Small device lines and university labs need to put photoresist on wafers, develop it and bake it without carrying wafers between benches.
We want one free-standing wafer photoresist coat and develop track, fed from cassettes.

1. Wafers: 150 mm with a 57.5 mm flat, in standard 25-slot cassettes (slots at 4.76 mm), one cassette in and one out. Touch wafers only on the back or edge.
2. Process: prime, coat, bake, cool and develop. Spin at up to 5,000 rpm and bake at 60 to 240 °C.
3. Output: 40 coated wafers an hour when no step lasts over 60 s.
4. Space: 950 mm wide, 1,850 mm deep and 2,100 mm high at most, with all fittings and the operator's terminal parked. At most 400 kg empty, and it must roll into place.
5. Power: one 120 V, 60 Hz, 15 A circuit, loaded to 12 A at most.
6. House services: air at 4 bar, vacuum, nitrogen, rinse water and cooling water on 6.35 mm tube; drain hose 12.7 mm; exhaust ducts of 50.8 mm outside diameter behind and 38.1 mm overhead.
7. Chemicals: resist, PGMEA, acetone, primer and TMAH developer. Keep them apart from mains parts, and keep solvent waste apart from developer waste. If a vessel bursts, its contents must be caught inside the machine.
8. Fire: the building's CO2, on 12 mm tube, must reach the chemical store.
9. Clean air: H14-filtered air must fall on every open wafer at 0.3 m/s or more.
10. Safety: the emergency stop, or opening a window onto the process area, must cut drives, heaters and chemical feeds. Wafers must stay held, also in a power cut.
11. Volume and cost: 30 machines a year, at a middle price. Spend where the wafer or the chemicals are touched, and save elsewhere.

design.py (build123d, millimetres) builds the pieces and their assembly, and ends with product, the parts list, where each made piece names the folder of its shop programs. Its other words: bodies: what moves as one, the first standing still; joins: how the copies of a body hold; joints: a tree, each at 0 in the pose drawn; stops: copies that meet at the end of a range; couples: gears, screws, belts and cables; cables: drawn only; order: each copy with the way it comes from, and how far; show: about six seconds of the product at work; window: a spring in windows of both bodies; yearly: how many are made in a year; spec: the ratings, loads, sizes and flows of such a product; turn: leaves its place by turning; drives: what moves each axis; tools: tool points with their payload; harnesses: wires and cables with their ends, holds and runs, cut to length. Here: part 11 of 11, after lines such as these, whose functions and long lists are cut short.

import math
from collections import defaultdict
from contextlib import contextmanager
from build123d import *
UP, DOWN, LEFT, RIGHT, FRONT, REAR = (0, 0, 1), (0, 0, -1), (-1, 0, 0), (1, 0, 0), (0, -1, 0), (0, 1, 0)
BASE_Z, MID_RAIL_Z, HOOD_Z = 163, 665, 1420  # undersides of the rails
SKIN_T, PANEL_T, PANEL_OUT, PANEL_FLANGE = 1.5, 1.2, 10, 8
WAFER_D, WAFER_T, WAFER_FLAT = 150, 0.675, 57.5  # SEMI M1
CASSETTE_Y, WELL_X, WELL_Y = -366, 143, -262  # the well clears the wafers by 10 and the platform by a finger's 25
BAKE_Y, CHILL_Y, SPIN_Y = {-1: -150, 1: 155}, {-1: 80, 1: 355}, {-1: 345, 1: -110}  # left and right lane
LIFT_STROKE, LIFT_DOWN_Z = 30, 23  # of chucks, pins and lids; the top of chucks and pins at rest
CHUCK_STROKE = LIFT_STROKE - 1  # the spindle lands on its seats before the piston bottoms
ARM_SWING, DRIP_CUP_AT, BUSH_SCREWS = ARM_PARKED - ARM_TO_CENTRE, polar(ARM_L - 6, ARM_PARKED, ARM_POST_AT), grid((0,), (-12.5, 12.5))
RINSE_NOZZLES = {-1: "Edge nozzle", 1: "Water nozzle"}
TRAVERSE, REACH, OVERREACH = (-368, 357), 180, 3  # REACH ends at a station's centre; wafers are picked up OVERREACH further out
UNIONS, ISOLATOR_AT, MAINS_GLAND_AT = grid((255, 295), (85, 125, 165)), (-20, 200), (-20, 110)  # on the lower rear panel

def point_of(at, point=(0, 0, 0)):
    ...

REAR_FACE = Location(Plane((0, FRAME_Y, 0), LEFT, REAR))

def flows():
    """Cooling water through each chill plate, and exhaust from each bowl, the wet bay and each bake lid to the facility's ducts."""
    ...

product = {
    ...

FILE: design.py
    "show": [
        {"move": {"window": 100, "traverse": CASSETTE_Y, "send elevator": -40, "develop arm": ARM_SWING}, "seconds": 1},
        {"move": {"reach": REACH, "develop spin": 720}, "seconds": 0.5},
        {"move": {"reach": 0, "develop spin": 1440, "send elevator": -80}, "seconds": 0.5},
        {"move": {"traverse": BAKE_Y[-1], "prime lid": LIFT_STROKE, "develop arm": 0, "develop spin": 2880}, "seconds": 0.6},
        {"move": {"reach": REACH, "develop spin": 4320}, "seconds": 0.5},
        {"move": {"prime pins": 24, "left chill pins": 24, "right chill pins": 24, "coat lift": CHUCK_STROKE}, "seconds": 0.3},
        {"move": {"prime pins": 0}, "seconds": 0.3},
        {"move": {"reach": 0, "develop lift": CHUCK_STROKE, "left chill pins": 0, "right chill pins": 0, "coat lift": 0}, "seconds": 0.5},
        {"move": {"traverse": SPIN_Y[-1], "prime lid": 0, "coat arm": ARM_SWING, "coat spin": 1440}, "seconds": 1},
        {"move": {"turn": 180, "coat arm": 0, "receive elevator": 60}, "seconds": 0.6},
        {"move": {"traverse": BAKE_Y[1], "bake lid": LIFT_STROKE, "receive elevator": 100}, "seconds": 0.5},
        {"move": {"reach": REACH}, "seconds": 0.5},
        {"move": {"bake pins": 24}, "seconds": 0.3},
    ],
    "spec": {
        "grams": 300000,
        "size": [850, 1650, None],
        "volts": 120,
        "watts": 1500,
        "hot": {"Heater-1": 150, "Heater-2": 275},
        "wafer": WAFER_D,
        "rpm": 5500,
        "range_c": [18, 275],
        "bar": 4.1,
        "flows": flows(),
        "meets": ["photoresist", "PGMEA", "TMAH", "acetone", "DI water"],
        "wetted": [f"{piece}-{n}" for piece in ("Bowl", "Air ring", "Top ring", "Nozzle", "Drip cup", "Drain stub", "Standpipe", "Rinse jet") for n in (1, 2)] + [f"{piece}-1" for piece in RINSE_NOZZLES.values()],
        "mates": [
            ["Wafer-1", "wafer 150"],
            ["Cassette-1", "wafer slots 150"],
            ["Hot plate-1", "wafer chuck 150"],
            ["Chill plate-1", "wafer chuck 150"],
            ["Chuck-1", "wafer chuck 150"],
            ["Bulkhead union-1", "quick coupling 6.35", point_of(REAR_FACE * Pos(0, BASE_Z), (*UNIONS[0], SKIN_T + 26)), REAR],
            ["Drain stub-1", "tube 12.7"],
        ],
    },
}
